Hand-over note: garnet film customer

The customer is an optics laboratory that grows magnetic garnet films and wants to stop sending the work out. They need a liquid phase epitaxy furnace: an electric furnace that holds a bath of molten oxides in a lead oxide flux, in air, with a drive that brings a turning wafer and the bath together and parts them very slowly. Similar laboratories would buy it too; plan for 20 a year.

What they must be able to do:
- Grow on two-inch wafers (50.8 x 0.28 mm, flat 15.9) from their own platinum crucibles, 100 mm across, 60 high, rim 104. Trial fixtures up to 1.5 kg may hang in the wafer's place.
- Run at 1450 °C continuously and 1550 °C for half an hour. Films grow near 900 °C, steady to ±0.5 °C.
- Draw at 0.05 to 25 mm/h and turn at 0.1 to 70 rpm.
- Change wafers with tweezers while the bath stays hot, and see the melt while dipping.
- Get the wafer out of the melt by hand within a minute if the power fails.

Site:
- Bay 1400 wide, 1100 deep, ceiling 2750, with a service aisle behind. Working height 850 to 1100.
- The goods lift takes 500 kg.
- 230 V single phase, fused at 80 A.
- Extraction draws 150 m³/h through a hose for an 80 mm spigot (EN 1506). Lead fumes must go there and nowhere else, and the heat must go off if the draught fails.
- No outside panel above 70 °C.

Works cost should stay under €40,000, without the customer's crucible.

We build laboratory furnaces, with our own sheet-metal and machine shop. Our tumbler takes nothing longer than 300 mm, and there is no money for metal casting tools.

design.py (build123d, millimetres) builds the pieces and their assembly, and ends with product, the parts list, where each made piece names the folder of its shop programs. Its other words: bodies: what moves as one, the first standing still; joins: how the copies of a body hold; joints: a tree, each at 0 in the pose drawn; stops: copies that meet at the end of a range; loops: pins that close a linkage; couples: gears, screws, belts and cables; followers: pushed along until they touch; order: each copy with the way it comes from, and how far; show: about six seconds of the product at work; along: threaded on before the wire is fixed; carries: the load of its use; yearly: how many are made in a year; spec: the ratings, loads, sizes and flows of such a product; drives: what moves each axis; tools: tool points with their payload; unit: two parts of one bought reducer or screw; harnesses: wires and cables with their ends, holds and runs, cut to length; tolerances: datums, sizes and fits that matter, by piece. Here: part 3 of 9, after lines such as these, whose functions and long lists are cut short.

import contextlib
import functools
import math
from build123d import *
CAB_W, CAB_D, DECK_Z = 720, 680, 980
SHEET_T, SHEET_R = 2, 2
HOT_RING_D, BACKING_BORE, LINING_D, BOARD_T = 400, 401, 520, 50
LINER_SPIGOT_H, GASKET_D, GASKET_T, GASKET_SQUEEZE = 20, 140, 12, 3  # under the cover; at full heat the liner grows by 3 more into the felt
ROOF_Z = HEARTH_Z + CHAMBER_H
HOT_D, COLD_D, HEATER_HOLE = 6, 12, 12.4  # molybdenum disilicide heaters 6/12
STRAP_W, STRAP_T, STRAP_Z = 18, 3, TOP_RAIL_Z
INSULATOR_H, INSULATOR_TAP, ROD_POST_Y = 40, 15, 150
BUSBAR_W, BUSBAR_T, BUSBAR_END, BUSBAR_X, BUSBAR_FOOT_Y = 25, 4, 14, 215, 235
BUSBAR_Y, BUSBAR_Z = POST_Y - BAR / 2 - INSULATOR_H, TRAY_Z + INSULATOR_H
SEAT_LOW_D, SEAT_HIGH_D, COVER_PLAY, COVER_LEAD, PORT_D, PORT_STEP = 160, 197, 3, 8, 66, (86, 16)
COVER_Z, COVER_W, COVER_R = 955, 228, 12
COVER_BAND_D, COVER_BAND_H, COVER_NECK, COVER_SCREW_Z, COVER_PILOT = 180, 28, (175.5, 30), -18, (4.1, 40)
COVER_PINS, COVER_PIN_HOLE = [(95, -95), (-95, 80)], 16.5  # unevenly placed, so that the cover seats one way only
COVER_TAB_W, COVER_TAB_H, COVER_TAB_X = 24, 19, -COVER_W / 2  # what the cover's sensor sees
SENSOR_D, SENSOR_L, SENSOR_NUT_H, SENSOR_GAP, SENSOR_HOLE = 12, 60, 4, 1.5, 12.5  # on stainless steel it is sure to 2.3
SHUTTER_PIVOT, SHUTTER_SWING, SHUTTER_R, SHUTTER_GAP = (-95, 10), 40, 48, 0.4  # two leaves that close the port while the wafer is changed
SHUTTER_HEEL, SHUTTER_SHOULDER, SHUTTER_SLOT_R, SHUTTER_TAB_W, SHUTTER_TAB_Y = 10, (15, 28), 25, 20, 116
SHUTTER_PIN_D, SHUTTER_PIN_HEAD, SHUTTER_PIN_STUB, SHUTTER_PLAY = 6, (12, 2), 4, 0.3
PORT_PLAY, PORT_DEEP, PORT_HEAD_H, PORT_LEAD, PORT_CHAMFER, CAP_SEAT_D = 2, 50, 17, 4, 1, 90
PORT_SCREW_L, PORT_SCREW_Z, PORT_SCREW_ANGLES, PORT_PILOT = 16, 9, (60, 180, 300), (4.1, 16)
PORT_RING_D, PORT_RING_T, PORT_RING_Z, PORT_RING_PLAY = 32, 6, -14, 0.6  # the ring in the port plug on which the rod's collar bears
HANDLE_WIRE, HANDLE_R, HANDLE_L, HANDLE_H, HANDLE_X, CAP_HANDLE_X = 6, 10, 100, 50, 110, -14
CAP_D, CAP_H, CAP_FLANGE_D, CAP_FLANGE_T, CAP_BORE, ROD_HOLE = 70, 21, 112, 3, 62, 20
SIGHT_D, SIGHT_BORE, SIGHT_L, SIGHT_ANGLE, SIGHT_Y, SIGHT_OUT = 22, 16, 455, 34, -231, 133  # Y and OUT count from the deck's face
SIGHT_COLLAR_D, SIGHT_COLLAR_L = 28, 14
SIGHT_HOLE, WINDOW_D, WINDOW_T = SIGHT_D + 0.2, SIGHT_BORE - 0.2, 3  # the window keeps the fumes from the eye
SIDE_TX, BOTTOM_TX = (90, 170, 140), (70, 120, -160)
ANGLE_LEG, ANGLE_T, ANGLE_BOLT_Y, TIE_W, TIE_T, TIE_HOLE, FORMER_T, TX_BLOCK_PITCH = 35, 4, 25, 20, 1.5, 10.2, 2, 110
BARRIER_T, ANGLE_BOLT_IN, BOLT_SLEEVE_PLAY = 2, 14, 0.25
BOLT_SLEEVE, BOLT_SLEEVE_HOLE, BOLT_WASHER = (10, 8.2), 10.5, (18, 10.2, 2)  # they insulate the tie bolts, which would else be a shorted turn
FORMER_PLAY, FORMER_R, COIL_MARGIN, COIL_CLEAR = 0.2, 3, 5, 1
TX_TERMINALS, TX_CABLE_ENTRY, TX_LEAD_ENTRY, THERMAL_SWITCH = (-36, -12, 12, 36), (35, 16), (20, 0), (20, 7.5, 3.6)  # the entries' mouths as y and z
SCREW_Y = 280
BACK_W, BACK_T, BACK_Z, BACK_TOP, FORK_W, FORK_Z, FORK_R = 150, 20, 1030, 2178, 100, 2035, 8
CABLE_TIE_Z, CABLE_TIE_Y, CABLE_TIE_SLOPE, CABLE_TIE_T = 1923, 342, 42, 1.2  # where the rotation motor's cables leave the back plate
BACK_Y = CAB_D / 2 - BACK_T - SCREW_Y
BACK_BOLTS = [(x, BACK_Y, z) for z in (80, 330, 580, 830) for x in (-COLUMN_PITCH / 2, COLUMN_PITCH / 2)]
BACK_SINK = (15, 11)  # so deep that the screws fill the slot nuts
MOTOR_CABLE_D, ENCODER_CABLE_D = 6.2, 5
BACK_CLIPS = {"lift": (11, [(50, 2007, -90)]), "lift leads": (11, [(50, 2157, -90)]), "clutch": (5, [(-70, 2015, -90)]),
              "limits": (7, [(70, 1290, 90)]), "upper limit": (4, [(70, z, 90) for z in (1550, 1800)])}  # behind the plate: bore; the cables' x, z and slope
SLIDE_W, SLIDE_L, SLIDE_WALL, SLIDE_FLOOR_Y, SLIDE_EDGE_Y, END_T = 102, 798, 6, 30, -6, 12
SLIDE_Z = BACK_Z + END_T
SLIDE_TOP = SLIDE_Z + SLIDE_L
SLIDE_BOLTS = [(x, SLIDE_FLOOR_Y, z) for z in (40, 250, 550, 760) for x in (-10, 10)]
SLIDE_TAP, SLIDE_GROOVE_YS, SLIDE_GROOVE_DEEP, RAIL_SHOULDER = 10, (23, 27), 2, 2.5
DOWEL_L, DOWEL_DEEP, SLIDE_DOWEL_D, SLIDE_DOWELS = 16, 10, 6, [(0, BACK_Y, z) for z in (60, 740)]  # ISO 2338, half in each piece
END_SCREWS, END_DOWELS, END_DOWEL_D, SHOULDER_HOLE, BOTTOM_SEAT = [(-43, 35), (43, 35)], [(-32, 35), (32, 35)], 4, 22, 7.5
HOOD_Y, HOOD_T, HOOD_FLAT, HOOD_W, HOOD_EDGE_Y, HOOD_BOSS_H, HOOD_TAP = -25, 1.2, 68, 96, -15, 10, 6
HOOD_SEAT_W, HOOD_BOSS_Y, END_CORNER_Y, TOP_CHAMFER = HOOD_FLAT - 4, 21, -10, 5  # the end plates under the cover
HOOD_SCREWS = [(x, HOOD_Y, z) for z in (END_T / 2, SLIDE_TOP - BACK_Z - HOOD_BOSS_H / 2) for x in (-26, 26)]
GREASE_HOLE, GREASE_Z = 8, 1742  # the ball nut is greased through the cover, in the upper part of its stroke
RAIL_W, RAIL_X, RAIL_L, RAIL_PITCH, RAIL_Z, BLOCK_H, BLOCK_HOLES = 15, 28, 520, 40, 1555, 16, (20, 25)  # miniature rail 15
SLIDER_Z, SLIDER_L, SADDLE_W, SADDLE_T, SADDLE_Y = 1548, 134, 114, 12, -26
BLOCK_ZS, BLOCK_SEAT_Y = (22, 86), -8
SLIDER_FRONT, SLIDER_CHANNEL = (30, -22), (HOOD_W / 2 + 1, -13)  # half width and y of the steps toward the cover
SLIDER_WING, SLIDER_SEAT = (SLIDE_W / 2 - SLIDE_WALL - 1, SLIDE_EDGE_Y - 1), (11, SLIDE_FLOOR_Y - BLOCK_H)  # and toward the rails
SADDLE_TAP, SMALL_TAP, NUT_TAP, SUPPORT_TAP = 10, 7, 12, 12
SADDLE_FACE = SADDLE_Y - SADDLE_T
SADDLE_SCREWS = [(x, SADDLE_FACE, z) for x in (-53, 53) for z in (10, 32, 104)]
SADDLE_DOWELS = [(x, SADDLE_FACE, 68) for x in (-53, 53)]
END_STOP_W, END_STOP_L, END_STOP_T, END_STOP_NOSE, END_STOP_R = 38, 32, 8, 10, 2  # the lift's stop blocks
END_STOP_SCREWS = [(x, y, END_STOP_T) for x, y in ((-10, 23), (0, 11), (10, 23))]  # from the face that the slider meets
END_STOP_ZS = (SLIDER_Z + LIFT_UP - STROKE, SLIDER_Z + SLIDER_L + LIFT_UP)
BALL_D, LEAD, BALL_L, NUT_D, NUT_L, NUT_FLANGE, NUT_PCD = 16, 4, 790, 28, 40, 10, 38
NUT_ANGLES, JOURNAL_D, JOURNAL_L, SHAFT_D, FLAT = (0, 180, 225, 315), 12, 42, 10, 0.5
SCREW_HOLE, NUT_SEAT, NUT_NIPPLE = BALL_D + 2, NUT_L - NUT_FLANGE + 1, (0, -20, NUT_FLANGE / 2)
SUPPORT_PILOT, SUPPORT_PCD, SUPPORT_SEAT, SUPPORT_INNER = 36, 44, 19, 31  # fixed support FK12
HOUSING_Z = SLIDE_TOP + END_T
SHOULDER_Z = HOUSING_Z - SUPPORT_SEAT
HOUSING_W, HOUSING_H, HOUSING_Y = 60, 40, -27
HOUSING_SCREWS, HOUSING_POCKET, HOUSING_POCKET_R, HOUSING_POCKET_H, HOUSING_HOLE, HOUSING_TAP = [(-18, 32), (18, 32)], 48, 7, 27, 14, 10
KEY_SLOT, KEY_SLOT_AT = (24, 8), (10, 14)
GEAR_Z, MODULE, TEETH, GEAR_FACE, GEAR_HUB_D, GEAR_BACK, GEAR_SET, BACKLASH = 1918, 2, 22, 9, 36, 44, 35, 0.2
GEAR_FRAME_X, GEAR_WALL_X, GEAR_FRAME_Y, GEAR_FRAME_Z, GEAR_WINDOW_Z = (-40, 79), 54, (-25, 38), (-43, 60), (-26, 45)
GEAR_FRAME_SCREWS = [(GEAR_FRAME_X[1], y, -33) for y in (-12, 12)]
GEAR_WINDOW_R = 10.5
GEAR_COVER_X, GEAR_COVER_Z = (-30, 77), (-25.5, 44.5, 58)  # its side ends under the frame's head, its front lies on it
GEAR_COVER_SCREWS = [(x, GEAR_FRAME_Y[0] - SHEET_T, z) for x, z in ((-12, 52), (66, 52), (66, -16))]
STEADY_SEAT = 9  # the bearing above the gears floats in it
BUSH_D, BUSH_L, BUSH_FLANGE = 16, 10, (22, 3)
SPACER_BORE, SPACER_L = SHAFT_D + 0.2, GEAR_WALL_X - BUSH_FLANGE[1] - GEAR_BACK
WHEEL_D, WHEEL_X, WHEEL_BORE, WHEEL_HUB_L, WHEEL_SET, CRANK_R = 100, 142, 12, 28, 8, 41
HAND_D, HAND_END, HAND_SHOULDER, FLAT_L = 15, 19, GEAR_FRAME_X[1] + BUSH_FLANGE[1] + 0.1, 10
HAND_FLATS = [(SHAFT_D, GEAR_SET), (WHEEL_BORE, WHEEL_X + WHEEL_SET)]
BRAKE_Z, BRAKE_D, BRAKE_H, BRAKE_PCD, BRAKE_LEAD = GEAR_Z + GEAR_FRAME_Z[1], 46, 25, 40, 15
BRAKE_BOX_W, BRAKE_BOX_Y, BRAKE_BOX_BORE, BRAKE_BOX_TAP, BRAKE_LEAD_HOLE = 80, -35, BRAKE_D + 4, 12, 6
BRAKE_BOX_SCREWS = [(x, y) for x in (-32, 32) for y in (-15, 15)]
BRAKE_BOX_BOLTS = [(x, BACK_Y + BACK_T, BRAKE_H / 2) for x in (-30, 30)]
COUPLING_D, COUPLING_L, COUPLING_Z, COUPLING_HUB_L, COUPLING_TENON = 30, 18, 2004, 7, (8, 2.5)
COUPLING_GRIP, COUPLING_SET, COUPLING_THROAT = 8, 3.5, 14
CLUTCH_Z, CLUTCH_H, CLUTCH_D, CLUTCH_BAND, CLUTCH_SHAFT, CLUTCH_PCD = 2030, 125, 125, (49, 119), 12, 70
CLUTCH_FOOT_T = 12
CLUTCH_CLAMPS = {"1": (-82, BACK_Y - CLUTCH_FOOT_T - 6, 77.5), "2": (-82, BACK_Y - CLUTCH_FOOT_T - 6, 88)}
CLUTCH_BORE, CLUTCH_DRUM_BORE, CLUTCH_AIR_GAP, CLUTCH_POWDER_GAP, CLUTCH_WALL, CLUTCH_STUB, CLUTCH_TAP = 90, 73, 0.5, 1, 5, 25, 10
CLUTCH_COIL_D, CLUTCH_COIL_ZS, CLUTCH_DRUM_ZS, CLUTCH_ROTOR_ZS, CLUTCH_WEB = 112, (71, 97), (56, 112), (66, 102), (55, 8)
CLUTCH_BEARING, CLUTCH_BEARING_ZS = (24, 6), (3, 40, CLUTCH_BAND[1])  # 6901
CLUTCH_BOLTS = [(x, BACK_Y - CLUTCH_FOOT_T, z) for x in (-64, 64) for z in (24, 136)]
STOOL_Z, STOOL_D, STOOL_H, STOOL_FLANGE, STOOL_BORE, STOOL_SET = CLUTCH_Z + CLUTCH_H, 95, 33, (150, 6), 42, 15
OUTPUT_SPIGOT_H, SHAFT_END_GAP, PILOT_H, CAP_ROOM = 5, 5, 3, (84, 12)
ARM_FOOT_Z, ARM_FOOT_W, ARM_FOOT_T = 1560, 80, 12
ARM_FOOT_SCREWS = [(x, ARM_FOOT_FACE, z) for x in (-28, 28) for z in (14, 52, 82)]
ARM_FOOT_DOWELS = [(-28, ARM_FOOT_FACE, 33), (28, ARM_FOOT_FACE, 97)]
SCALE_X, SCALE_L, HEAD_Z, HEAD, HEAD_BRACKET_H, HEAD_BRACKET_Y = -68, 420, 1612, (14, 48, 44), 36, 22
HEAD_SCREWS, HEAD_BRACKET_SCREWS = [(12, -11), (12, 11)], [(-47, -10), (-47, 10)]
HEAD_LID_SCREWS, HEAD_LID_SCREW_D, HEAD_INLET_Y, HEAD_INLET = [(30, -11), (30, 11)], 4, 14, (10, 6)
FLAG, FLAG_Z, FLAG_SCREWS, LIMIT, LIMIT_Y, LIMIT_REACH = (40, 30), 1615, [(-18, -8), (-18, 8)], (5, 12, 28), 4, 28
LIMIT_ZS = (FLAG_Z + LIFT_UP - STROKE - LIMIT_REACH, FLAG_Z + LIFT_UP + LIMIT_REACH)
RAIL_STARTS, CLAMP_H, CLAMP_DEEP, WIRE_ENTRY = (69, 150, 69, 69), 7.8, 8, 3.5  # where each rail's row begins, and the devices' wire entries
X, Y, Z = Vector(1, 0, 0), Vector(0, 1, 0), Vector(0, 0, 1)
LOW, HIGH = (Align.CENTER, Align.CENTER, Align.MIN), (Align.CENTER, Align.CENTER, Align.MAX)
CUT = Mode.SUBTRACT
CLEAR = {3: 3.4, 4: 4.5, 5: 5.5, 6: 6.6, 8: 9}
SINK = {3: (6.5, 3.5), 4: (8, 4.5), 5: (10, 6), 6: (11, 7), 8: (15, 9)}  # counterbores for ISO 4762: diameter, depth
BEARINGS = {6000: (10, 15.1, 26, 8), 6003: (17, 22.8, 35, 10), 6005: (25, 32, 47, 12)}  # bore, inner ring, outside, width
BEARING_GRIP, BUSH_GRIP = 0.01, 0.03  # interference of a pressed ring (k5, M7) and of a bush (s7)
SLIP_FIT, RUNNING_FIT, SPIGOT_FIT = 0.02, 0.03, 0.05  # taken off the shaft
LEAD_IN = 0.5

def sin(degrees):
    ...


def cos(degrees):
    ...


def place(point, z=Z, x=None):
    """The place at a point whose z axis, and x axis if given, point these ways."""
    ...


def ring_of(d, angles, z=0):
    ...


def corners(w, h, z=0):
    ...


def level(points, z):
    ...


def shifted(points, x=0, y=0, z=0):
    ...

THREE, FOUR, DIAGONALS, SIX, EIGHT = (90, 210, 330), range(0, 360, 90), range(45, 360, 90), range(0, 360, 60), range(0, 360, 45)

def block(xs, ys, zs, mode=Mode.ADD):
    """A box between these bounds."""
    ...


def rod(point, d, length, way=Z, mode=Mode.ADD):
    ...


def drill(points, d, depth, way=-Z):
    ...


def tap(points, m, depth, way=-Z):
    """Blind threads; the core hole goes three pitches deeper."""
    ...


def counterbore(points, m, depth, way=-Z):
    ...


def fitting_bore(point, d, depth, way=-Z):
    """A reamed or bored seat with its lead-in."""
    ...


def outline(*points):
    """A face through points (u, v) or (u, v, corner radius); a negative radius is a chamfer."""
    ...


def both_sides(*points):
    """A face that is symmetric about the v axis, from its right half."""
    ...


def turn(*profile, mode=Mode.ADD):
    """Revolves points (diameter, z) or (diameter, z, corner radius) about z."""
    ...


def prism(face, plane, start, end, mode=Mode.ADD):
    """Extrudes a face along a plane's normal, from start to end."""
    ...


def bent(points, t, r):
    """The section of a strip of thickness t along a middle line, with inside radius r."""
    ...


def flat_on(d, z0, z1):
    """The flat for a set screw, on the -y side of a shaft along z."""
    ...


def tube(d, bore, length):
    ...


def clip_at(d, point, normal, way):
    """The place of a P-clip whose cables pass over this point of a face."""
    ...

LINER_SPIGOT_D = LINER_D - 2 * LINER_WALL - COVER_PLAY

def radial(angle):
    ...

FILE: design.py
def make_strap_clip():
    """A spring clip, open toward +x where the braid leaves."""
    with BuildPart() as clip:
        bore = (COLD_D + STRAP_T) / 2
        with BuildSketch():
            Circle(bore + 0.6)
            with PolarLocations(bore + 2, 2, 150, 120):
                Rectangle(5, 0.6)
            Circle(bore, mode=CUT)
            add(outline((0, 0), (12, -12), (12, 12)), mode=CUT)
            with Locations((1 - bore, 0)):
                Rectangle(2.6, 5)  # a bead in its back bears on the terminal
            with Locations((-bore - 1, 0)):
                Rectangle(3.9, 3.8, mode=CUT)
            Circle(COLD_D / 2, mode=CUT)
        extrude(amount=STRAP_W / 2 - 1, both=True)
    return clip.part


def make_busbar():
    """Its foot lies on z = 0, its back on y = 0."""
    with BuildPart() as bar:
        foot, top, mid = BUSBAR_FOOT_Y - BUSBAR_Y, STRAP_Z - BUSBAR_Z, BUSBAR_T / 2
        prism(bent([(foot - BUSBAR_END, mid), (-mid, mid), (-mid, top + BUSBAR_END)], BUSBAR_T, BUSBAR_T), Plane.YZ, -BUSBAR_W / 2, BUSBAR_W / 2)
        drill([(0, foot, BUSBAR_T)], CLEAR[8], BUSBAR_T)
        drill([(0, 0, top)], CLEAR[8], BUSBAR_T, -Y)
    return bar.part


def make_insulator():
    with BuildPart() as post:
        Cylinder(16, INSULATOR_H, align=LOW)
        with BuildSketch(Plane.XY.offset(12)):
            RegularPolygon(20, 8)
        extrude(amount=16)
        drill([(0, 0, INSULATOR_TAP), (0, 0, INSULATOR_H)], 8, INSULATOR_TAP)
    return post.part


COVER_SCREWS = [place(radial(a) * (COVER_BAND_D / 2) + Z * COVER_SCREW_Z, radial(a), Z) for a in SIX]
PORT_SCREWS = [place(radial(a) * (CAP_D / 2) + Z * PORT_SCREW_Z, radial(a), Z) for a in PORT_SCREW_ANGLES]


def screw_holes(seats, d, depth):
    with Locations(*seats):
        Cylinder(d / 2, depth, align=HIGH, mode=CUT)


def make_cover_plug():
    """Hangs under z = 0, where the cover plate lies; its spigot dips into the liner. Each step has a lead-in."""
    with BuildPart() as plug:
        low, high, step, foot = SEAT_LOW_D - COVER_PLAY, SEAT_HIGH_D - COVER_PLAY, ROOF_Z + BOARD_T - COVER_Z, ROOF_Z - COVER_Z
        (neck, neck_h), (mouth, mouth_h), shoulder = COVER_NECK, PORT_STEP, foot + LINER_SPIGOT_H
        turn((PORT_D, foot), (LINER_SPIGOT_D, foot, -PORT_LEAD), (LINER_SPIGOT_D, shoulder), (low, shoulder, -COVER_LEAD), (low, step), (high, step, -COVER_LEAD),
             (high, -neck_h), (neck, -neck_h), (neck, 0), (mouth, 0), (mouth, -mouth_h), (PORT_D, -mouth_h))
        screw_holes(COVER_SCREWS, *COVER_PILOT)
    return plug.part


def make_cover_band():
    """Welded under the cover plate, round the plug's neck. Six screws take their thread in it, and the fibre lies on their shanks."""
    with BuildPart() as band:
        Cylinder(COVER_BAND_D / 2, COVER_BAND_H, align=LOW)
        Hole(COVER_BAND_D / 2 - SHEET_T)
        screw_holes([Pos(0, 0, COVER_BAND_H) * seat for seat in COVER_SCREWS], *COVER_PILOT)
    return band.part


SHUTTERS = [Rot(0, 0, side) * Pos(SHUTTER_PIVOT) for side in (0, 180)]
SHUTTER_PINS = [tuple((leaf * Pos(radial(SHUTTER_SWING) * r)).position) for leaf in SHUTTERS for r in (0, SHUTTER_SLOT_R)]


def make_cover_plate():
    with BuildPart() as plate:
        with BuildSketch():
            RectangleRounded(COVER_W, COVER_W, COVER_R)
            Circle(CAP_SEAT_D / 2, mode=CUT)
        extrude(amount=SHEET_T)
        x, root, mid, half = COVER_TAB_X + SHEET_T / 2, COVER_TAB_X + 3 * SHEET_T, SHEET_T / 2, COVER_TAB_W / 2
        block((COVER_TAB_X, root), (-half - SHEET_T, half + SHEET_T), (0, SHEET_T), CUT)  # bend reliefs
        prism(bent([(root, mid), (x, mid), (x, COVER_TAB_H)], SHEET_T, SHEET_R), Plane.XZ, -half, half)
        drill(level(COVER_PINS, SHEET_T), COVER_PIN_HOLE, SHEET_T)
        drill(level(SHUTTER_PINS, SHEET_T), SHUTTER_PIN_STUB + 0.1, SHEET_T)
    return plate.part


def make_shutter():
    """One leaf, swung aside about its pivot at the origin. A second pin ends its swing both ways; tweezers push it by its tab, which a sensor sees."""
    with BuildPart() as leaf:
        port, heel, (neck, high), hole = -Vector(SHUTTER_PIVOT), SHUTTER_HEEL, SHUTTER_SHOULDER, SHUTTER_PIN_D + SHUTTER_PLAY
        edge, tab, mid = port.Y + SHUTTER_GAP / 2, port.Y + SHUTTER_TAB_Y - SHEET_T / 2, SHEET_T / 2
        with BuildSketch(Plane.XY.rotated((0, 0, SHUTTER_SWING))):
            with Locations((port.X, edge)):
                Circle(SHUTTER_R)
                Rectangle(2 * SHUTTER_R, SHUTTER_R, align=(Align.CENTER, Align.MAX), mode=CUT)
            add(outline((-heel, edge, 8), (port.X, edge), (port.X, high), (neck, high, 8), (-heel, heel / 2, 8)))
            Circle(hole / 2, mode=CUT)
            SlotArc(Edge.make_circle(SHUTTER_SLOT_R, start_angle=0, end_angle=SHUTTER_SWING), hole, mode=CUT)
        extrude(amount=SHEET_T)
        prism(bent([(tab - SHUTTER_R / 2, mid), (tab, mid), (tab, COVER_TAB_H - SHEET_T)], SHEET_T, SHEET_R), Plane.YZ, port.X - SHUTTER_TAB_W / 2, port.X + SHUTTER_TAB_W / 2)
    return leaf.part


def make_shutter_pin():
    """Plug-welded in the cover plate from below, and dressed flush; its head keeps the leaf down."""
    with BuildPart() as pin:
        (head, t), under = SHUTTER_PIN_HEAD, SHEET_T + SHUTTER_PLAY
        turn((0, -SHEET_T), (SHUTTER_PIN_STUB, -SHEET_T), (SHUTTER_PIN_STUB, 0), (SHUTTER_PIN_D, 0), (SHUTTER_PIN_D, under), (head, under), (head, under + t), (0, under + t))
    return pin.part


def make_cover_sensor():
    """Its sensing face lies on z = 0."""
    with BuildPart() as sensor:
        turn((0, 0), (10.5, 0, -0.5), (10.5, -5), (SENSOR_D, -5), (SENSOR_D, -42), (10.5, -42), (10.5, -SENSOR_L, -2), (0, -SENSOR_L))
    return sensor.part


def make_handle():
    """Bare rod; cover and cap are taken off only when the furnace is cold."""
    with BuildPart() as handle:
        top = HANDLE_H - HANDLE_WIRE / 2
        with BuildLine(Plane.YZ):
            FilletPolyline((-HANDLE_L / 2, 0), (-HANDLE_L / 2, top), (HANDLE_L / 2, top), (HANDLE_L / 2, 0), radius=HANDLE_R)
        with BuildSketch():
            with Locations((0, -HANDLE_L / 2)):
                Circle(HANDLE_WIRE / 2)
        sweep()
    return handle.part

def make_port_cap():
    """Lies on the cover plate; near the top of the stroke it rides up on the seed rod's collar."""
    with BuildPart() as cap:
        spigot, bore, under = CAP_SEAT_D - 0.5, PORT_STEP[0] - 1, CAP_H - CAP_FLANGE_T
        turn((CAP_BORE, 0), (bore, 0), (bore, -SHEET_T), (spigot, -SHEET_T, -PORT_CHAMFER), (spigot, 0), (CAP_FLANGE_D, 0), (CAP_FLANGE_D, CAP_FLANGE_T),
             (CAP_D, CAP_FLANGE_T), (CAP_D, CAP_H, 1.5), (ROD_HOLE, CAP_H), (ROD_HOLE, under), (CAP_BORE, under))
        screw_holes(PORT_SCREWS, 4, PORT_SCREW_L)  # M4
    return cap.part


def make_port_plug():
    """Fills the port down to the holder. Its step shades the steel and cannot pass the bore; three screws lie across its cool end."""
    with BuildPart() as plug:
        nose, head, neck, room = PORT_D - PORT_PLAY, PORT_STEP[0] - PORT_PLAY, CAP_BORE - 0.2, PORT_RING_D + PORT_RING_PLAY
        step, top, seat = -PORT_HEAD_H, CAP_H - CAP_FLANGE_T, PORT_RING_Z + PORT_RING_T
        turn((room, -PORT_DEEP, -PORT_LEAD), (nose, -PORT_DEEP, -PORT_LEAD), (nose, step), (head, step, -PORT_CHAMFER), (head, 0), (neck, 0),
             (neck, top, -PORT_CHAMFER), (ROD_HOLE, top), (ROD_HOLE, seat), (room, seat))
        screw_holes(PORT_SCREWS, *PORT_PILOT)
    return plug.part


def make_port_ring():
    return tube(PORT_RING_D, ROD_HOLE, PORT_RING_T)


def make_sight_tube():
    """It reaches into the liner, and is drawn out before the crucible is changed."""
    return tube(SIGHT_D, SIGHT_BORE, SIGHT_L)


def make_sight_collar():
    """Cemented on the sight tube, which hangs by it; its slanted foot lies on the guard and covers the slot there."""
    with BuildPart() as collar:
        Cylinder(SIGHT_COLLAR_D / 2, 2 * SIGHT_COLLAR_L)
        Hole(SIGHT_HOLE / 2)
        split(bisect_by=Plane.XY.rotated((-SIGHT_ANGLE, 0, 0)))
    return collar.part


# ================================================================ transformers: scrapless EI laminations, stacked along y
def core(tongue, stack, _):
    with BuildPart() as part:
        Box(3 * tongue, stack, 2 * tongue, align=LOW)
        for side in (-1, 1):
            block((side * tongue / 2, side * tongue), (-stack, stack), (tongue / 2, 2 * tongue), CUT)
            drill([(side * 1.25 * tongue, stack / 2, tongue / 4)], BOLT_SLEEVE_HOLE, stack, -Y)
    return part.part


def yoke(tongue, stack, _):
    with BuildPart() as part:
        Box(3 * tongue, stack, tongue / 2, align=LOW)
        drill([(side * 1.25 * tongue, stack / 2, tongue / 4) for side in (-1, 1)], BOLT_SLEEVE_HOLE, stack, -Y)
    return part.part


COIL_LAYERS = ("former", "primary", "barrier", "secondary")


def coil_layer(tongue, layer):
    """From and to, out from the former's bore."""
    build, k = tongue // 4 - FORMER_T - COIL_CLEAR, COIL_LAYERS.index(layer)
    builds = (FORMER_T, build, BARRIER_T, build)
    return sum(builds[:k]), sum(builds[:k + 1])


def coil(tongue, stack, _, layer):
    inner, outer = coil_layer(tongue, layer)
    with BuildPart() as part:
        with BuildSketch():
            for out, mode in ((outer, Mode.ADD), (inner, CUT)):
                RectangleRounded(tongue + FORMER_PLAY + 2 * out, stack + 2 * (FORMER_R + out), FORMER_R + out, mode=mode)
        extrude(amount=0.75 * tongue - (COIL_MARGIN if layer in ("primary", "secondary") else 0), both=True)
    return part.part


def angle_holes(tongue):
    """For the tie bolts, the floor screws and the terminal block."""
    spots = (1.25 * tongue, ANGLE_T, tongue / 4), (1.25 * tongue - ANGLE_BOLT_IN, ANGLE_BOLT_Y, ANGLE_T), (TX_BLOCK_PITCH / 2, ANGLE_BOLT_Y, ANGLE_T)
    return [[(-x, y, z), (x, y, z)] for x, y, z in spots]


def clamp_angle(tongue, *_):
    with BuildPart() as angle:
        leg, t = ANGLE_LEG, ANGLE_T
        prism(outline((0, 0), (leg, 0), (leg, t), (t, t), (t, leg), (0, leg)), Plane.YZ, -1.5 * tongue, 1.5 * tongue)
        ties, feet, terminals = angle_holes(tongue)
        drill(ties, BOLT_SLEEVE_HOLE, t, -Y)
        drill(feet, CLEAR[8], t)
        drill(terminals, 5, t)  # M5
    return angle.part


def yoke_tie(tongue, *_):
    """Holds the yoke down on the core, from bolt to bolt."""
    with BuildPart() as tie:
        with BuildSketch():
            SlotCenterToCenter(2 * tongue, TIE_W)
            with GridLocations(2 * tongue, 0, 2, 1):
                Circle(TIE_HOLE / 2, mode=CUT)
        extrude(amount=TIE_T)
    return tie.part


def bolt_sleeve(_, stack, __):
    """Runs through the insulating washers, and ends just short of the steel ones."""
    return tube(*BOLT_SLEEVE, stack + 2 * (ANGLE_T + TIE_T + BOLT_WASHER[2] - BOLT_SLEEVE_PLAY))


def make_side_core():
    return core(*SIDE_TX)


def make_side_yoke():
    return yoke(*SIDE_TX)


def make_side_former():
    return coil(*SIDE_TX, "former")


def make_side_primary():  # 56 turns, 230 V 43 A
    return coil(*SIDE_TX, "primary")


def make_side_barrier():  # glass cloth, 12 of creepage round its ends
    return coil(*SIDE_TX, "barrier")


def make_side_secondary():  # 16 turns, 66 V 145 A
    return coil(*SIDE_TX, "secondary")


def make_side_angle():
    return clamp_angle(*SIDE_TX)


def make_side_sleeve():
    return bolt_sleeve(*SIDE_TX)


def make_side_tie():
    return yoke_tie(*SIDE_TX)


def make_bottom_core():
    return core(*BOTTOM_TX)


def make_bottom_yoke():
    return yoke(*BOTTOM_TX)


def make_bottom_former():
    return coil(*BOTTOM_TX, "former")


def make_bottom_primary():  # 108 turns, 230 V 13 A
    return coil(*BOTTOM_TX, "primary")


def make_bottom_barrier():  # glass cloth, 12 of creepage round its ends
    return coil(*BOTTOM_TX, "barrier")


def make_bottom_secondary():  # 9 turns, 19 V 145 A
    return coil(*BOTTOM_TX, "secondary")


def make_bottom_angle():
    return clamp_angle(*BOTTOM_TX)


def make_bottom_sleeve():
    return bolt_sleeve(*BOTTOM_TX)


def make_bottom_tie():
    return yoke_tie(*BOTTOM_TX)


def make_transformer_terminals():
    """The windings' ends come in from below, the cables from behind."""
    with BuildPart() as terminals:
        Box(TX_BLOCK_PITCH + 14, 30, 6, align=LOW)
        block((-48, 48), (-15, 35), (0, 28))
        with Locations(*[(x, *TX_CABLE_ENTRY) for x in TX_TERMINALS]):  # the clamps stand closed on the ferrules
            Box(14, 2 * CLAMP_DEEP, CLAMP_H, mode=CUT)
        with Locations(*[(x, *TX_LEAD_ENTRY) for x in TX_TERMINALS]):
            Box(12, CLAMP_H, 2 * CLAMP_DEEP, mode=CUT)
        drill([(x, y, 28) for x in TX_TERMINALS for y in (18, 29)], 8, 3)  # the clamping screws' wells
        drill([(side * TX_BLOCK_PITCH / 2, 0, 6) for side in (-1, 1)], CLEAR[5], 6)
    return terminals.part


def make_thermal_switch():
    with BuildPart() as switch:
        Box(*THERMAL_SWITCH, align=LOW)
        fillet(switch.edges().group_by(Axis.Z)[-1], 1)
    return switch.part


# ================================================================ slide; most pieces' z axis is the lift screw's
BACK_CLIP_PLACES = {row: (d, [clip_at(d, (x, CAB_D / 2, z), Y, (cos(slope), 0, sin(slope))) for x, z, slope in spots]) for row, (d, spots) in BACK_CLIPS.items()}
BACK_CLIP_TAPS = [tuple(clip.position - Vector(0, SCREW_Y, BACK_Z)) for _, clips in BACK_CLIP_PLACES.values() for clip in clips]


def make_back_plate():
    with BuildPart() as plate:
        top, fork = BACK_TOP - BACK_Z, FORK_Z - BACK_Z
        prism(both_sides((BACK_W / 2, 0), (BACK_W / 2, top), (FORK_W / 2, top), (FORK_W / 2, fork, FORK_R)), Plane.XZ, -BACK_Y - BACK_T, -BACK_Y)
        drill(BACK_BOLTS, CLEAR[8], BACK_T, Y)
        drill(BACK_BOLTS, *BACK_SINK, Y)
        tap(shifted(SLIDE_BOLTS, y=BACK_Y - SLIDE_FLOOR_Y, z=END_T), 5, SLIDE_TAP, Y)
        drill(shifted(SLIDE_DOWELS, z=END_T), SLIDE_DOWEL_D, BACK_T, Y)
        drill(shifted(BRAKE_BOX_BOLTS, z=BRAKE_Z - BACK_Z), CLEAR[6], BACK_T, -Y)
        drill([(0, BACK_Y, BRAKE_Z + BRAKE_LEAD - BACK_Z)], BRAKE_LEAD_HOLE, BACK_T, Y)
        drill(shifted(CLUTCH_BOLTS, y=CLUTCH_FOOT_T, z=CLUTCH_Z - BACK_Z), 6, BACK_T, Y)  # M6
        drill(BACK_CLIP_TAPS, 5, BACK_T, -Y)  # M5
    return plate.part


def make_cable_tie():
    """Goes round the back plate, and binds the rotation motor's two cables, which cross it at a slope, to the plate's left edge."""
    with BuildPart() as tie:
        with BuildSketch():
            half, rear, bundle, middle = BACK_W / 2, BACK_Y + BACK_T, MOTOR_CABLE_D + ENCODER_CABLE_D, CABLE_TIE_Y - SCREW_Y
            reach = round(bundle / 2 / sin(CABLE_TIE_SLOPE)) + 1
            for t, mode in ((CABLE_TIE_T, Mode.ADD), (0, CUT)):
                add(outline((-half - t, BACK_Y - t), (half + t, BACK_Y - t), (half + t, rear + t), (15 - half, rear + t), (-half, middle + reach + t),
                            (-half - bundle - t, middle + reach + t, 4 + t), (-half - bundle - t, middle - reach - t, 4 + t)), mode=mode)
        extrude(amount=1.8, both=True)
    return tie.part


RAIL_HOLES = [RAIL_PITCH * (k + 0.5) - RAIL_L / 2 for k in range(RAIL_L // RAIL_PITCH)]
RAIL_SCREWS = [(x, SLIDE_FLOOR_Y, RAIL_Z - SLIDE_Z + z) for x in (-RAIL_X, RAIL_X) for z in RAIL_HOLES]
END_STOPS = [place((0, SLIDE_FLOOR_Y, z - SLIDE_Z), -Y, way) for z, way in zip(END_STOP_ZS, (-X, X))]
END_STOP_TAPS = [(stop * Pos(x, y)).position for stop in END_STOPS for x, y, _ in END_STOP_SCREWS]
LIMIT_SCREWS = [(SLIDE_W / 2, LIMIT_Y, z - SLIDE_Z) for z in LIMIT_ZS]


def make_slide_body():
    with BuildPart() as body:
        half, inner, (front, rear) = SLIDE_W / 2, SLIDE_W / 2 - SLIDE_WALL, SLIDE_GROOVE_YS
        groove = [(half, front), (half - SLIDE_GROOVE_DEEP, front), (half - SLIDE_GROOVE_DEEP, rear), (half, rear)]
        extrude(both_sides((inner, SLIDE_FLOOR_Y), (inner, SLIDE_EDGE_Y), (half, SLIDE_EDGE_Y), *groove, (half, BACK_Y)), SLIDE_L)
        block((-inner, -RAIL_X - RAIL_W / 2), (SLIDE_FLOOR_Y - RAIL_SHOULDER, SLIDE_FLOOR_Y), (0, SLIDE_L))  # the left rail lies against this edge
        counterbore(SLIDE_BOLTS, 5, BACK_Y, Y)
        drill(SLIDE_DOWELS, SLIDE_DOWEL_D, BACK_Y, -Y)
        drill(RAIL_SCREWS, 3, BACK_Y, Y)  # M3
        drill(END_STOP_TAPS, 6, BACK_Y, Y)  # M6
        drill(LIMIT_SCREWS, 3, SLIDE_WALL, -X)  # M3
        for z, way in ((0, Z), (SLIDE_L, -Z)):
            tap(level(END_SCREWS, z), 4, SLIDE_TAP, way)
            drill(level(END_DOWELS, z), END_DOWEL_D, DOWEL_DEEP, way)
    return body.part


def make_bottom_plate():
    with BuildPart() as plate:
        extrude(both_sides((HOOD_SEAT_W / 2, HOOD_Y + HOOD_T), (SLIDE_W / 2, END_CORNER_Y), (SLIDE_W / 2, BACK_Y)), END_T)
        Hole(SHOULDER_HOLE / 2)
        fitting_bore((0, 0, END_T), BEARINGS[6000][2], BOTTOM_SEAT)  # H7; the floating bearing slides here
        counterbore(level(END_SCREWS, 0), 4, END_T, Z)
        drill(level(END_DOWELS, END_T), END_DOWEL_D, END_T)
        tap(shifted(HOOD_SCREWS[:2], y=HOOD_T), 3, HOOD_TAP, Y)
    return plate.part


def make_top_plate():
    with BuildPart() as plate:
        block((-SLIDE_W / 2, SLIDE_W / 2), (HOOD_Y - 1, BACK_Y), (0, END_T))
        chamfer(plate.edges().filter_by(Axis.Z).group_by(Axis.Y)[0], TOP_CHAMFER)
        block((-HOOD_SEAT_W / 2, HOOD_SEAT_W / 2), (HOOD_Y + HOOD_T, HOOD_BOSS_Y), (-HOOD_BOSS_H, 0))  # the cover lies on this boss
        fitting_bore((0, 0, END_T), SUPPORT_PILOT, END_T + HOOD_BOSS_H)  # H7
        tap(ring_of(SUPPORT_PCD, DIAGONALS, END_T), 4, SUPPORT_TAP)
        drill(level(END_DOWELS, END_T), END_DOWEL_D, END_T)
        drill(level(HOUSING_SCREWS, END_T), 5, END_T)  # M5
        counterbore(level(END_SCREWS, END_T), 4, END_T)
        tap(shifted(HOOD_SCREWS[2:], y=HOOD_T, z=BACK_Z - SLIDE_TOP), 3, HOOD_TAP, Y)
    return plate.part


def make_slide_cover():
    with BuildPart() as cover:
        mid = HOOD_Y + HOOD_T / 2
        section = bent([(-HOOD_W / 2, HOOD_EDGE_Y), (-HOOD_FLAT / 2, mid), (HOOD_FLAT / 2, mid), (HOOD_W / 2, HOOD_EDGE_Y)], HOOD_T, SHEET_R)
        extrude(section, SLIDE_TOP - BACK_Z)
        drill(HOOD_SCREWS, CLEAR[3], HOOD_T, Y)
        drill([(0, HOOD_Y, GREASE_Z - BACK_Z)], GREASE_HOLE, HOOD_T, Y)
    return cover.part


def rail_section(play):
    w, waist = RAIL_W / 2 + play, 6.3 + play
    return both_sides((w, 0), (w, 4.5), (waist, 5.8), (waist, 6.8), (w, 8), (w, 9.5 + play), (w - 0.5, 10 + play))


def make_guide_rail():
    with BuildPart() as rail:
        prism(rail_section(0), Plane.YZ, -RAIL_L / 2, RAIL_L / 2)
        with Locations(*[(x, 0, 10) for x in RAIL_HOLES]):
            CounterBoreHole(1.75, 3, 4.5)
    return rail.part


def make_guide_block():
    with BuildPart() as carriage:
        with Locations((0, 0, 4)):
            Box(26.7, 32, BLOCK_H - 4, align=LOW)
            Box(42.1, 31, BLOCK_H - 4.6, align=LOW)  # end caps with wipers
        prism(rail_section(0.15), Plane.YZ, -25, 25, CUT)
        drill(corners(*BLOCK_HOLES, BLOCK_H), 3, 4)
    return carriage.part


BLOCK_SCREWS = [(x + v, BLOCK_SEAT_Y, z + u) for x in (-RAIL_X, RAIL_X) for z in BLOCK_ZS for u, v, _ in corners(*BLOCK_HOLES)]
FLAG_TAPS = [(SADDLE_W / 2, y, FLAG_Z - SLIDER_Z + z) for y, z in FLAG_SCREWS]
ARM_FOOT_TAPS = shifted(ARM_FOOT_SCREWS, y=ARM_FOOT_T, z=ARM_FOOT_Z - SLIDER_Z)
ARM_FOOT_PINS = shifted(ARM_FOOT_DOWELS, y=ARM_FOOT_T, z=ARM_FOOT_Z - SLIDER_Z)
HEAD_BRACKET_TAPS = [(x, SADDLE_FACE, HEAD_Z - SLIDER_Z + z) for x, z in HEAD_BRACKET_SCREWS]


def make_slider():
    """Rides on the four blocks and holds the ball nut; its wings reach round the cover to the saddle."""
    with BuildPart() as slider:
        (nose, _), (ear, channel), (side, wing), (rib, seat) = SLIDER_FRONT, SLIDER_CHANNEL, SLIDER_WING, SLIDER_SEAT
        extrude(both_sides(SLIDER_FRONT, (nose, channel), SLIDER_CHANNEL, (ear, SADDLE_Y), (SADDLE_W / 2, SADDLE_Y), (SADDLE_W / 2, wing),
                           SLIDER_WING, (side, seat), SLIDER_SEAT, (rib, SLIDE_FLOOR_Y - 3)), SLIDER_L)
        Hole(SCREW_HOLE / 2)
        fitting_bore((0, 0, SLIDER_L), NUT_D, NUT_SEAT)  # H7
        tap(ring_of(NUT_PCD, NUT_ANGLES, SLIDER_L), 5, NUT_TAP)
        drill(BLOCK_SCREWS, CLEAR[3], SLIDE_FLOOR_Y, Y)
        drill(BLOCK_SCREWS, SINK[3][0], 20, -Y)
        tap(shifted(SADDLE_SCREWS, y=SADDLE_T), 4, SADDLE_TAP, Y)
        drill(shifted(SADDLE_DOWELS, y=SADDLE_T), END_DOWEL_D, DOWEL_DEEP, Y)
        drill(FLAG_TAPS, 3, SADDLE_W / 2 - ear, -X)  # M3
    return slider.part


def make_saddle():
    with BuildPart() as saddle:
        block((-SADDLE_W / 2, SADDLE_W / 2), (SADDLE_FACE, SADDLE_Y), (0, SLIDER_L))
        drill(SADDLE_SCREWS, CLEAR[4], SADDLE_T, Y)
        drill(ARM_FOOT_TAPS, 6, SADDLE_T, Y)  # M6
        drill(SADDLE_DOWELS, END_DOWEL_D, SADDLE_T, Y)
        drill(ARM_FOOT_PINS, SLIDE_DOWEL_D, SADDLE_T, Y)
        tap(HEAD_BRACKET_TAPS, 3, SMALL_TAP, Y)
    return saddle.part


def make_stop_block():
    """Its nose, on y = 0, meets the slider's rib between the guide blocks, and takes the 5.5 kN of a hand's full force on the wheel."""
    with BuildPart() as stop:
        nose = SLIDER_SEAT[0]
        extrude(both_sides((nose, 0, END_STOP_R), (END_STOP_W / 2, END_STOP_NOSE, END_STOP_R), (END_STOP_W / 2, END_STOP_L, END_STOP_R)), END_STOP_T)
        with Locations(*END_STOP_SCREWS):
            CounterSinkHole(CLEAR[6] / 2, 1.12 * 6, counter_sink_angle=90)  # the ball nut passes over the heads as it is put in
    return stop.part


def make_ball_screw():
    """The shoulder for the fixed support lies on z = 0, the drive end above it."""
    with BuildPart() as screw:
        top = COUPLING_Z + COUPLING_GRIP - SHOULDER_Z
        seat = SHAFT_D + BEARING_GRIP
        turn((0, -BALL_L - 11), (seat, -BALL_L - 11, -LEAD_IN), (seat, -BALL_L), (BALL_D, -BALL_L, -0.8), (BALL_D, 0),
             (JOURNAL_D, 0), (JOURNAL_D, JOURNAL_L, -LEAD_IN), (SHAFT_D, JOURNAL_L), (SHAFT_D, top, -0.3), (0, top))
        rod((0, 0, BRAKE_Z - SHOULDER_Z), seat, STEADY_SEAT, -Z)
        gear = GEAR_Z + GEAR_SET - SHOULDER_Z
        flat_on(SHAFT_D, gear - 5, gear + 5)
        flat_on(SHAFT_D, BRAKE_Z - SHOULDER_Z, top)
    return screw.part


def make_ball_nut():
    """Its flange seats on z = 0."""
    with BuildPart() as nut:
        Cylinder(24, NUT_FLANGE, align=LOW)
        Box(48, 40, NUT_FLANGE, align=LOW, mode=Mode.INTERSECT)
        Cylinder(NUT_D / 2, NUT_L - NUT_FLANGE, align=HIGH)
        Hole(BALL_D / 2 + 0.2)
        drill(ring_of(NUT_PCD, (45, 135, *NUT_ANGLES), NUT_FLANGE), CLEAR[5], NUT_FLANGE)
        drill([NUT_NIPPLE], 6, 6, Y)  # M6
        drill([NUT_NIPPLE], 3, 20, Y)  # the grease's way to the balls
    return nut.part


def make_support_housing():
    with BuildPart() as housing:
        turn((19.9, 2), (SUPPORT_PILOT, 2), (SUPPORT_PILOT, SUPPORT_SEAT), (54, SUPPORT_SEAT), (54, SUPPORT_SEAT + 10), (19.9, SUPPORT_SEAT + 10))
        Box(44, 44, 100, mode=Mode.INTERSECT)
        drill(ring_of(SUPPORT_PCD, DIAGONALS, SUPPORT_SEAT + 10), CLEAR[4], 10)
    return housing.part


def make_scale_tape():
    with BuildPart() as tape:
        Box(SCALE_L, 10, 1.5, align=LOW)
    return tape.part


HEAD_X = SCALE_X + HEAD[0] / 2  # the face on the bracket


def make_scale_head():
    with BuildPart() as head:
        block((HEAD_X - HEAD[0], HEAD_X), (BACK_Y - 2.5 - HEAD[1], BACK_Y - 2.5), (-HEAD[2] / 2, HEAD[2] / 2))
        chamfer(head.edges().filter_by(Axis.X), 2)
        drill([(HEAD_X, y, z) for y, z in HEAD_SCREWS], CLEAR[3], HEAD[0], -X)
        rod((SCALE_X, HEAD_INLET_Y, -HEAD[2] / 2), *HEAD_INLET, -Z)  # the cable's sleeve
        with BuildSketch(Plane.YZ.offset(HEAD_X - HEAD[0])):
            with Locations(*HEAD_LID_SCREWS):  # the sunk, slotted screws of its lid
                Circle(HEAD_LID_SCREW_D / 2 + 0.4)
                Circle(HEAD_LID_SCREW_D / 2, mode=CUT)
                Rectangle(HEAD_LID_SCREW_D, 0.6)
        extrude(amount=0.8, mode=CUT)
    return head.part


def make_head_bracket():
    with BuildPart() as bracket:
        x, y = HEAD_X + SHEET_T / 2, SADDLE_FACE - SHEET_T / 2
        extrude(bent([(-ARM_FOOT_W / 2 - 1, y), (x, y), (x, HEAD_BRACKET_Y)], SHEET_T, SHEET_R), HEAD_BRACKET_H / 2, both=True)
        drill([(u, SADDLE_FACE, z) for u, z in HEAD_BRACKET_SCREWS], CLEAR[3], SHEET_T, -Y)
        drill([(HEAD_X, v, z) for v, z in HEAD_SCREWS], CLEAR[3], SHEET_T, X)
    return bracket.part


def make_limit_flag():
    with BuildPart() as flag:
        with BuildSketch(Plane.YZ):
            with Locations((SADDLE_Y + 1 + FLAG[0] / 2, 0)):
                RectangleRounded(*FLAG, 2)
            with Locations(*FLAG_SCREWS):
                Circle(CLEAR[3] / 2, mode=CUT)
        extrude(amount=SHEET_T)
    return flag.part


def make_limit_sensor():
    """Its screw lies on the z axis, its sensing face toward +x."""
    with BuildPart() as sensor:
        block((-8, LIMIT[2] - 8), (-LIMIT[1] / 2, LIMIT[1] / 2), (0, LIMIT[0]))
        Hole(CLEAR[3] / 2)
    return sensor.part


# ================================================================ hand drive and brake
HOUSING_TAPS = [(HOUSING_W / 2, y, z + GEAR_Z - HOUSING_Z) for _, y, z in GEAR_FRAME_SCREWS]


def make_bearing_housing():
    with BuildPart() as housing:
        block((-HOUSING_W / 2, HOUSING_W / 2), (HOUSING_Y, BACK_Y), (0, HOUSING_H))
        with BuildSketch():
            RectangleRounded(HOUSING_POCKET, HOUSING_POCKET, HOUSING_POCKET_R)
        extrude(amount=HOUSING_POCKET_H, mode=CUT)
        Hole(HOUSING_HOLE / 2)
        with BuildSketch(Plane.XZ.offset(-HOUSING_Y)):
            with Locations(KEY_SLOT_AT):
                SlotOverall(*KEY_SLOT, rotation=90)  # a key reaches the lock nut's screws here
        extrude(amount=-6, mode=CUT)
        counterbore(level(HOUSING_SCREWS, HOUSING_H), 5, HOUSING_H)
        tap(HOUSING_TAPS, 5, HOUSING_TAP, -X)
    return housing.part


def make_gear_frame():
    """A C frame round the mitre gears, whose apex is the origin."""
    with BuildPart() as frame:
        (left, right), (low, top), (sill, head) = GEAR_FRAME_X, GEAR_FRAME_Z, GEAR_WINDOW_Z
        side = outline((HOUSING_W / 2, low), (right, low, 2), (right, top, 2), (left, top), (left, head),
                       (GEAR_WALL_X, head, GEAR_WINDOW_R), (GEAR_WALL_X, sill, GEAR_WINDOW_R), (HOUSING_W / 2, sill))
        prism(side, Plane.XZ, -GEAR_FRAME_Y[1], -GEAR_FRAME_Y[0])  # close to the back plate, so that no finger gets in behind
        fitting_bore((right, 0, 0), BUSH_D, right - GEAR_WALL_X, -X)  # H7
        drill([(0, 0, top)], SHOULDER_HOLE, top - head)
        fitting_bore((0, 0, top), BEARINGS[6000][2], STEADY_SEAT)  # H7
        tap(ring_of(BRAKE_PCD, THREE, top), 3, SMALL_TAP)
        drill(level(BRAKE_BOX_SCREWS, top), 5, top - head)  # M5
        counterbore(GEAR_FRAME_SCREWS, 5, right, -X)
        tap(shifted(GEAR_COVER_SCREWS, y=SHEET_T), 3, SMALL_TAP, Y)
    return frame.part


def make_gear_cover():
    """Closes the gear frame in front and on the left."""
    with BuildPart() as cover:
        (left, right), (low, head, top), (front, rear), mid = GEAR_COVER_X, GEAR_COVER_Z, GEAR_FRAME_Y, SHEET_T / 2
        prism(bent([(right, front - mid), (left + mid, front - mid), (left + mid, rear)], SHEET_T, SHEET_R), Plane.XY, low, top)
        block((left - 1, left + SHEET_T + SHEET_R + 1), (front - SHEET_T - 1, rear + 1), (head, top + 1), CUT)
        drill(GEAR_COVER_SCREWS, CLEAR[3], SHEET_T, Y)
    return cover.part


def tooth_gap(scale):
    """The gap between two teeth on the back cone (Tredgold), scaled toward the apex."""
    cone = MODULE * TEETH / 2 / sin(45)
    base = cone * cos(20)

    def flank(rise, side):
        pressure = math.acos(base / max(cone + rise, base))
        half = (math.pi * MODULE + 2 * BACKLASH) / 4 / cone + math.tan(pressure) - pressure - math.tan(math.radians(20)) + math.radians(20)
        return Vector((cone + rise) * math.cos(half) - cone, side * (cone + rise) * math.sin(half)) * scale

    root, mid, tip = -1.25 * MODULE, 0, 1.2 * MODULE
    edges = [Edge.make_three_point_arc(*[flank(rise, side) for rise in (root, mid, tip)]) for side in (-1, 1)]
    edges += [Edge.make_line(flank(rise, -1), flank(rise, 1)) for rise in (root, tip)]
    return Plane((X + Z) * (scale * MODULE * TEETH / 2), X - Z, X + Z) * Face(Wire(edges))


GEAR_TOE = 1 - GEAR_FACE * sin(45) / (MODULE * TEETH / 2)  # the teeth's small end, as a part of their large one


def gear_blank():
    with BuildPart() as blank:
        pitch = MODULE * TEETH / 2

        def on_cone(rise, scale=1):
            return 2 * scale * (pitch + rise * sin(45)), scale * (pitch - rise * sin(45))

        dish = on_cone(-1.75 * MODULE, GEAR_TOE)
        turn((SHAFT_D, dish[1]), dish, on_cone(MODULE, GEAR_TOE), on_cone(MODULE), (GEAR_HUB_D, 2 * pitch - GEAR_HUB_D / 2),
             (GEAR_HUB_D, GEAR_BACK, -LEAD_IN), (SHAFT_D, GEAR_BACK, -LEAD_IN))
    return blank.part


def make_mitre_gear():
    """Its apex is the origin; a gap lies toward +x."""
    with BuildPart() as gear:
        add(gear_blank())
        gap = loft([tooth_gap(GEAR_TOE - 0.1), tooth_gap(1.1)], ruled=True, mode=Mode.PRIVATE)
        with PolarLocations(0, TEETH):
            add(gap, mode=CUT)
        drill([(0, 0, GEAR_SET)], 5, GEAR_HUB_D, -Y)  # M5
    return gear.part

def make_hand_shaft():
    """Along z from the gears' apex."""
    with BuildPart() as shaft:
        journal, seat, end = SHAFT_D - RUNNING_FIT, WHEEL_BORE - SLIP_FIT, WHEEL_X + WHEEL_HUB_L
        turn((0, HAND_END), (journal, HAND_END, -LEAD_IN), (journal, HAND_SHOULDER), (HAND_D, HAND_SHOULDER, -0.3),
             (HAND_D, WHEEL_X, -0.3), (seat, WHEEL_X), (seat, end, -LEAD_IN), (0, end))
        for d, z in HAND_FLATS:
            flat_on(d, z - FLAT_L / 2, z + FLAT_L / 2)
    return shaft.part


def make_gear_spacer():
    return tube(BUSH_D, SPACER_BORE, SPACER_L)


def make_flanged_bush():
    with BuildPart() as bush:
        d, t = BUSH_FLANGE
        turn((SHAFT_D, t, -0.3), (d, t), (d, 0), (BUSH_D + BUSH_GRIP, 0), (BUSH_D + BUSH_GRIP, t - BUSH_L, -LEAD_IN), (SHAFT_D, t - BUSH_L))
    return bush.part


def make_handwheel():
    with BuildPart() as wheel:
        turn((WHEEL_BORE, 0), (28, 0), (32, 16, 4), (WHEEL_D, 20, 7), (WHEEL_D, 37, 6), (70, 37, 3), (64, 26, 3), (34, 24, 2), (30, WHEEL_HUB_L), (WHEEL_BORE, WHEEL_HUB_L))
        with BuildPart(mode=Mode.PRIVATE) as grip:
            turn((0, 30), (13, 30), (13, 44), (19, 80, 30), (17, 96, 5), (0, 96))
        with Locations((CRANK_R, 0)):
            add(grip.part)
        drill([(CRANK_R, 0, 0)], 10, 23, Z)
        rod((CRANK_R, 0, 20), 6, 3)  # the end of the handle's stud, in its insert
        drill([(0, 0, WHEEL_SET)], 5, 20, -Y)
    return wheel.part


def make_brake_housing():
    with BuildPart() as housing:
        block((-BRAKE_BOX_W / 2, BRAKE_BOX_W / 2), (BRAKE_BOX_Y, BACK_Y), (0, BRAKE_H))
        chamfer(housing.edges().filter_by(Axis.Z).group_by(Axis.Y)[0], 2)
        Hole(BRAKE_BOX_BORE / 2)
        drill([(0, BACK_Y, BRAKE_LEAD)], BRAKE_LEAD_HOLE, BACK_Y, -Y)  # for the brake's lead
        counterbore(level(BRAKE_BOX_SCREWS, BRAKE_H), 5, BRAKE_H)
        tap(shifted(BRAKE_BOX_BOLTS, y=-BACK_T), 6, BRAKE_BOX_TAP, -Y)
    return housing.part


def make_brake_body():
    with BuildPart() as brake:
        turn((18, 0), (BRAKE_D, 0), (BRAKE_D, BRAKE_H), (18, BRAKE_H), (18, 6), (35, 6), (35, 2), (18, 2))
        drill(ring_of(BRAKE_PCD, THREE, BRAKE_H), 3.2, BRAKE_H)
    return brake.part


def make_brake_rotor():
    with BuildPart() as rotor:
        turn((SHAFT_D, 2), (34, 2), (34, 6), (16, 6), (16, 12), (SHAFT_D, 12))
        block((-3, 3), (-6, FLAT - SHAFT_D / 2), (2, 12))  # D bore
    return rotor.part


def coupling_tenons(angle, z, rise, mode=Mode.ADD):
    """A hub's two tenons, or their slots in the disc."""
    with BuildSketch(mode=Mode.PRIVATE) as tenons:
        Circle(COUPLING_D / 2)
        Circle(COUPLING_THROAT / 2, mode=CUT)
        Rectangle(2 * COUPLING_D, COUPLING_TENON[0], angle, mode=Mode.INTERSECT)
    extrude(Pos(0, 0, z) * tenons.sketch, rise, dir=Z, mode=mode)


def make_coupling_hub(bore, angle):
    with BuildPart() as hub:
        turn((bore, 0), (COUPLING_D, 0, -LEAD_IN), (COUPLING_D, COUPLING_HUB_L), (bore, COUPLING_HUB_L))
        coupling_tenons(angle, COUPLING_HUB_L, COUPLING_TENON[1])
        drill([(0, 0, COUPLING_SET)], 4, COUPLING_D, -Y)  # M4
    return hub.part


def make_coupling_disc():
    """It slides on each hub's tenons, so that clutch and screw needn't be in line."""
    with BuildPart() as slider:
        low, high, deep = COUPLING_HUB_L, COUPLING_L - COUPLING_HUB_L, COUPLING_TENON[1]
        turn((COUPLING_THROAT, low), (COUPLING_D, low), (COUPLING_D, high), (COUPLING_THROAT, high))
        coupling_tenons(90, low, deep, CUT)
        coupling_tenons(0, high - deep, deep, CUT)
    return slider.part


# ================================================================ clutch and reducer
def make_clutch_frame():
    """Both end shields, with the feet that stand on the back plate's fork."""
    with BuildPart() as frame:
        (low, high), bore, rim = CLUTCH_BAND, CLUTCH_SHAFT + 0.2, CLUTCH_D + 1
        turn((bore, 0), (50, 0, 3), (54, 15), (84, low - 8), (rim, low - 8, 3), (rim, low), (bore, low))
        turn((bore, high - CLUTCH_WALL), (CLUTCH_BORE, high - CLUTCH_WALL), (CLUTCH_BORE, high), (rim, high), (rim, CLUTCH_H, 2),
             (STOOL_BORE - SPIGOT_FIT, CLUTCH_H), (STOOL_BORE - SPIGOT_FIT, CLUTCH_H + PILOT_H), (bore, CLUTCH_H + PILOT_H))
        for side in (-1, 1):
            block((side * 56, side * BACK_W / 2), (BACK_Y - CLUTCH_FOOT_T, BACK_Y), (10, BACK_TOP - CLUTCH_Z))
            for zs in ((low - 8, low), (high, CLUTCH_H)):
                block((side * 30, side * 66), (12, BACK_Y), zs)
        face = BACK_Y - CLUTCH_FOOT_T
        block((-82, -62), (face - 12, face), (60, 95))  # terminal strip
        drill([(x, face - 12, z) for x in (-77, -67) for z in (67, 77.5, 88)], 5, 3, Y)
        drill(CLUTCH_CLAMPS.values(), WIRE_ENTRY, CLAMP_DEEP, X)
        drill(CLUTCH_BOLTS, CLEAR[6], CLUTCH_FOOT_T, Y)
        drill([Z * z for z in CLUTCH_BEARING_ZS], *CLUTCH_BEARING, Z)
        drill(ring_of(CLUTCH_PCD, DIAGONALS, CLUTCH_H), 5, CLUTCH_TAP)
    return frame.part


def make_clutch_yoke():
    with BuildPart() as yoke_ring:
        (low, high), (under, over) = CLUTCH_BAND, CLUTCH_COIL_ZS
        turn((CLUTCH_BORE, low), (CLUTCH_D, low), (CLUTCH_D, high), (CLUTCH_BORE, high), (CLUTCH_BORE, over), (CLUTCH_COIL_D, over), (CLUTCH_COIL_D, under), (CLUTCH_BORE, under))
    return yoke_ring.part


def make_clutch_coil():
    with BuildPart() as winding:
        low, high = CLUTCH_COIL_ZS
        rod((0, 0, low), CLUTCH_COIL_D, high - low)
        Hole(CLUTCH_BORE / 2 + 1)
    return winding.part
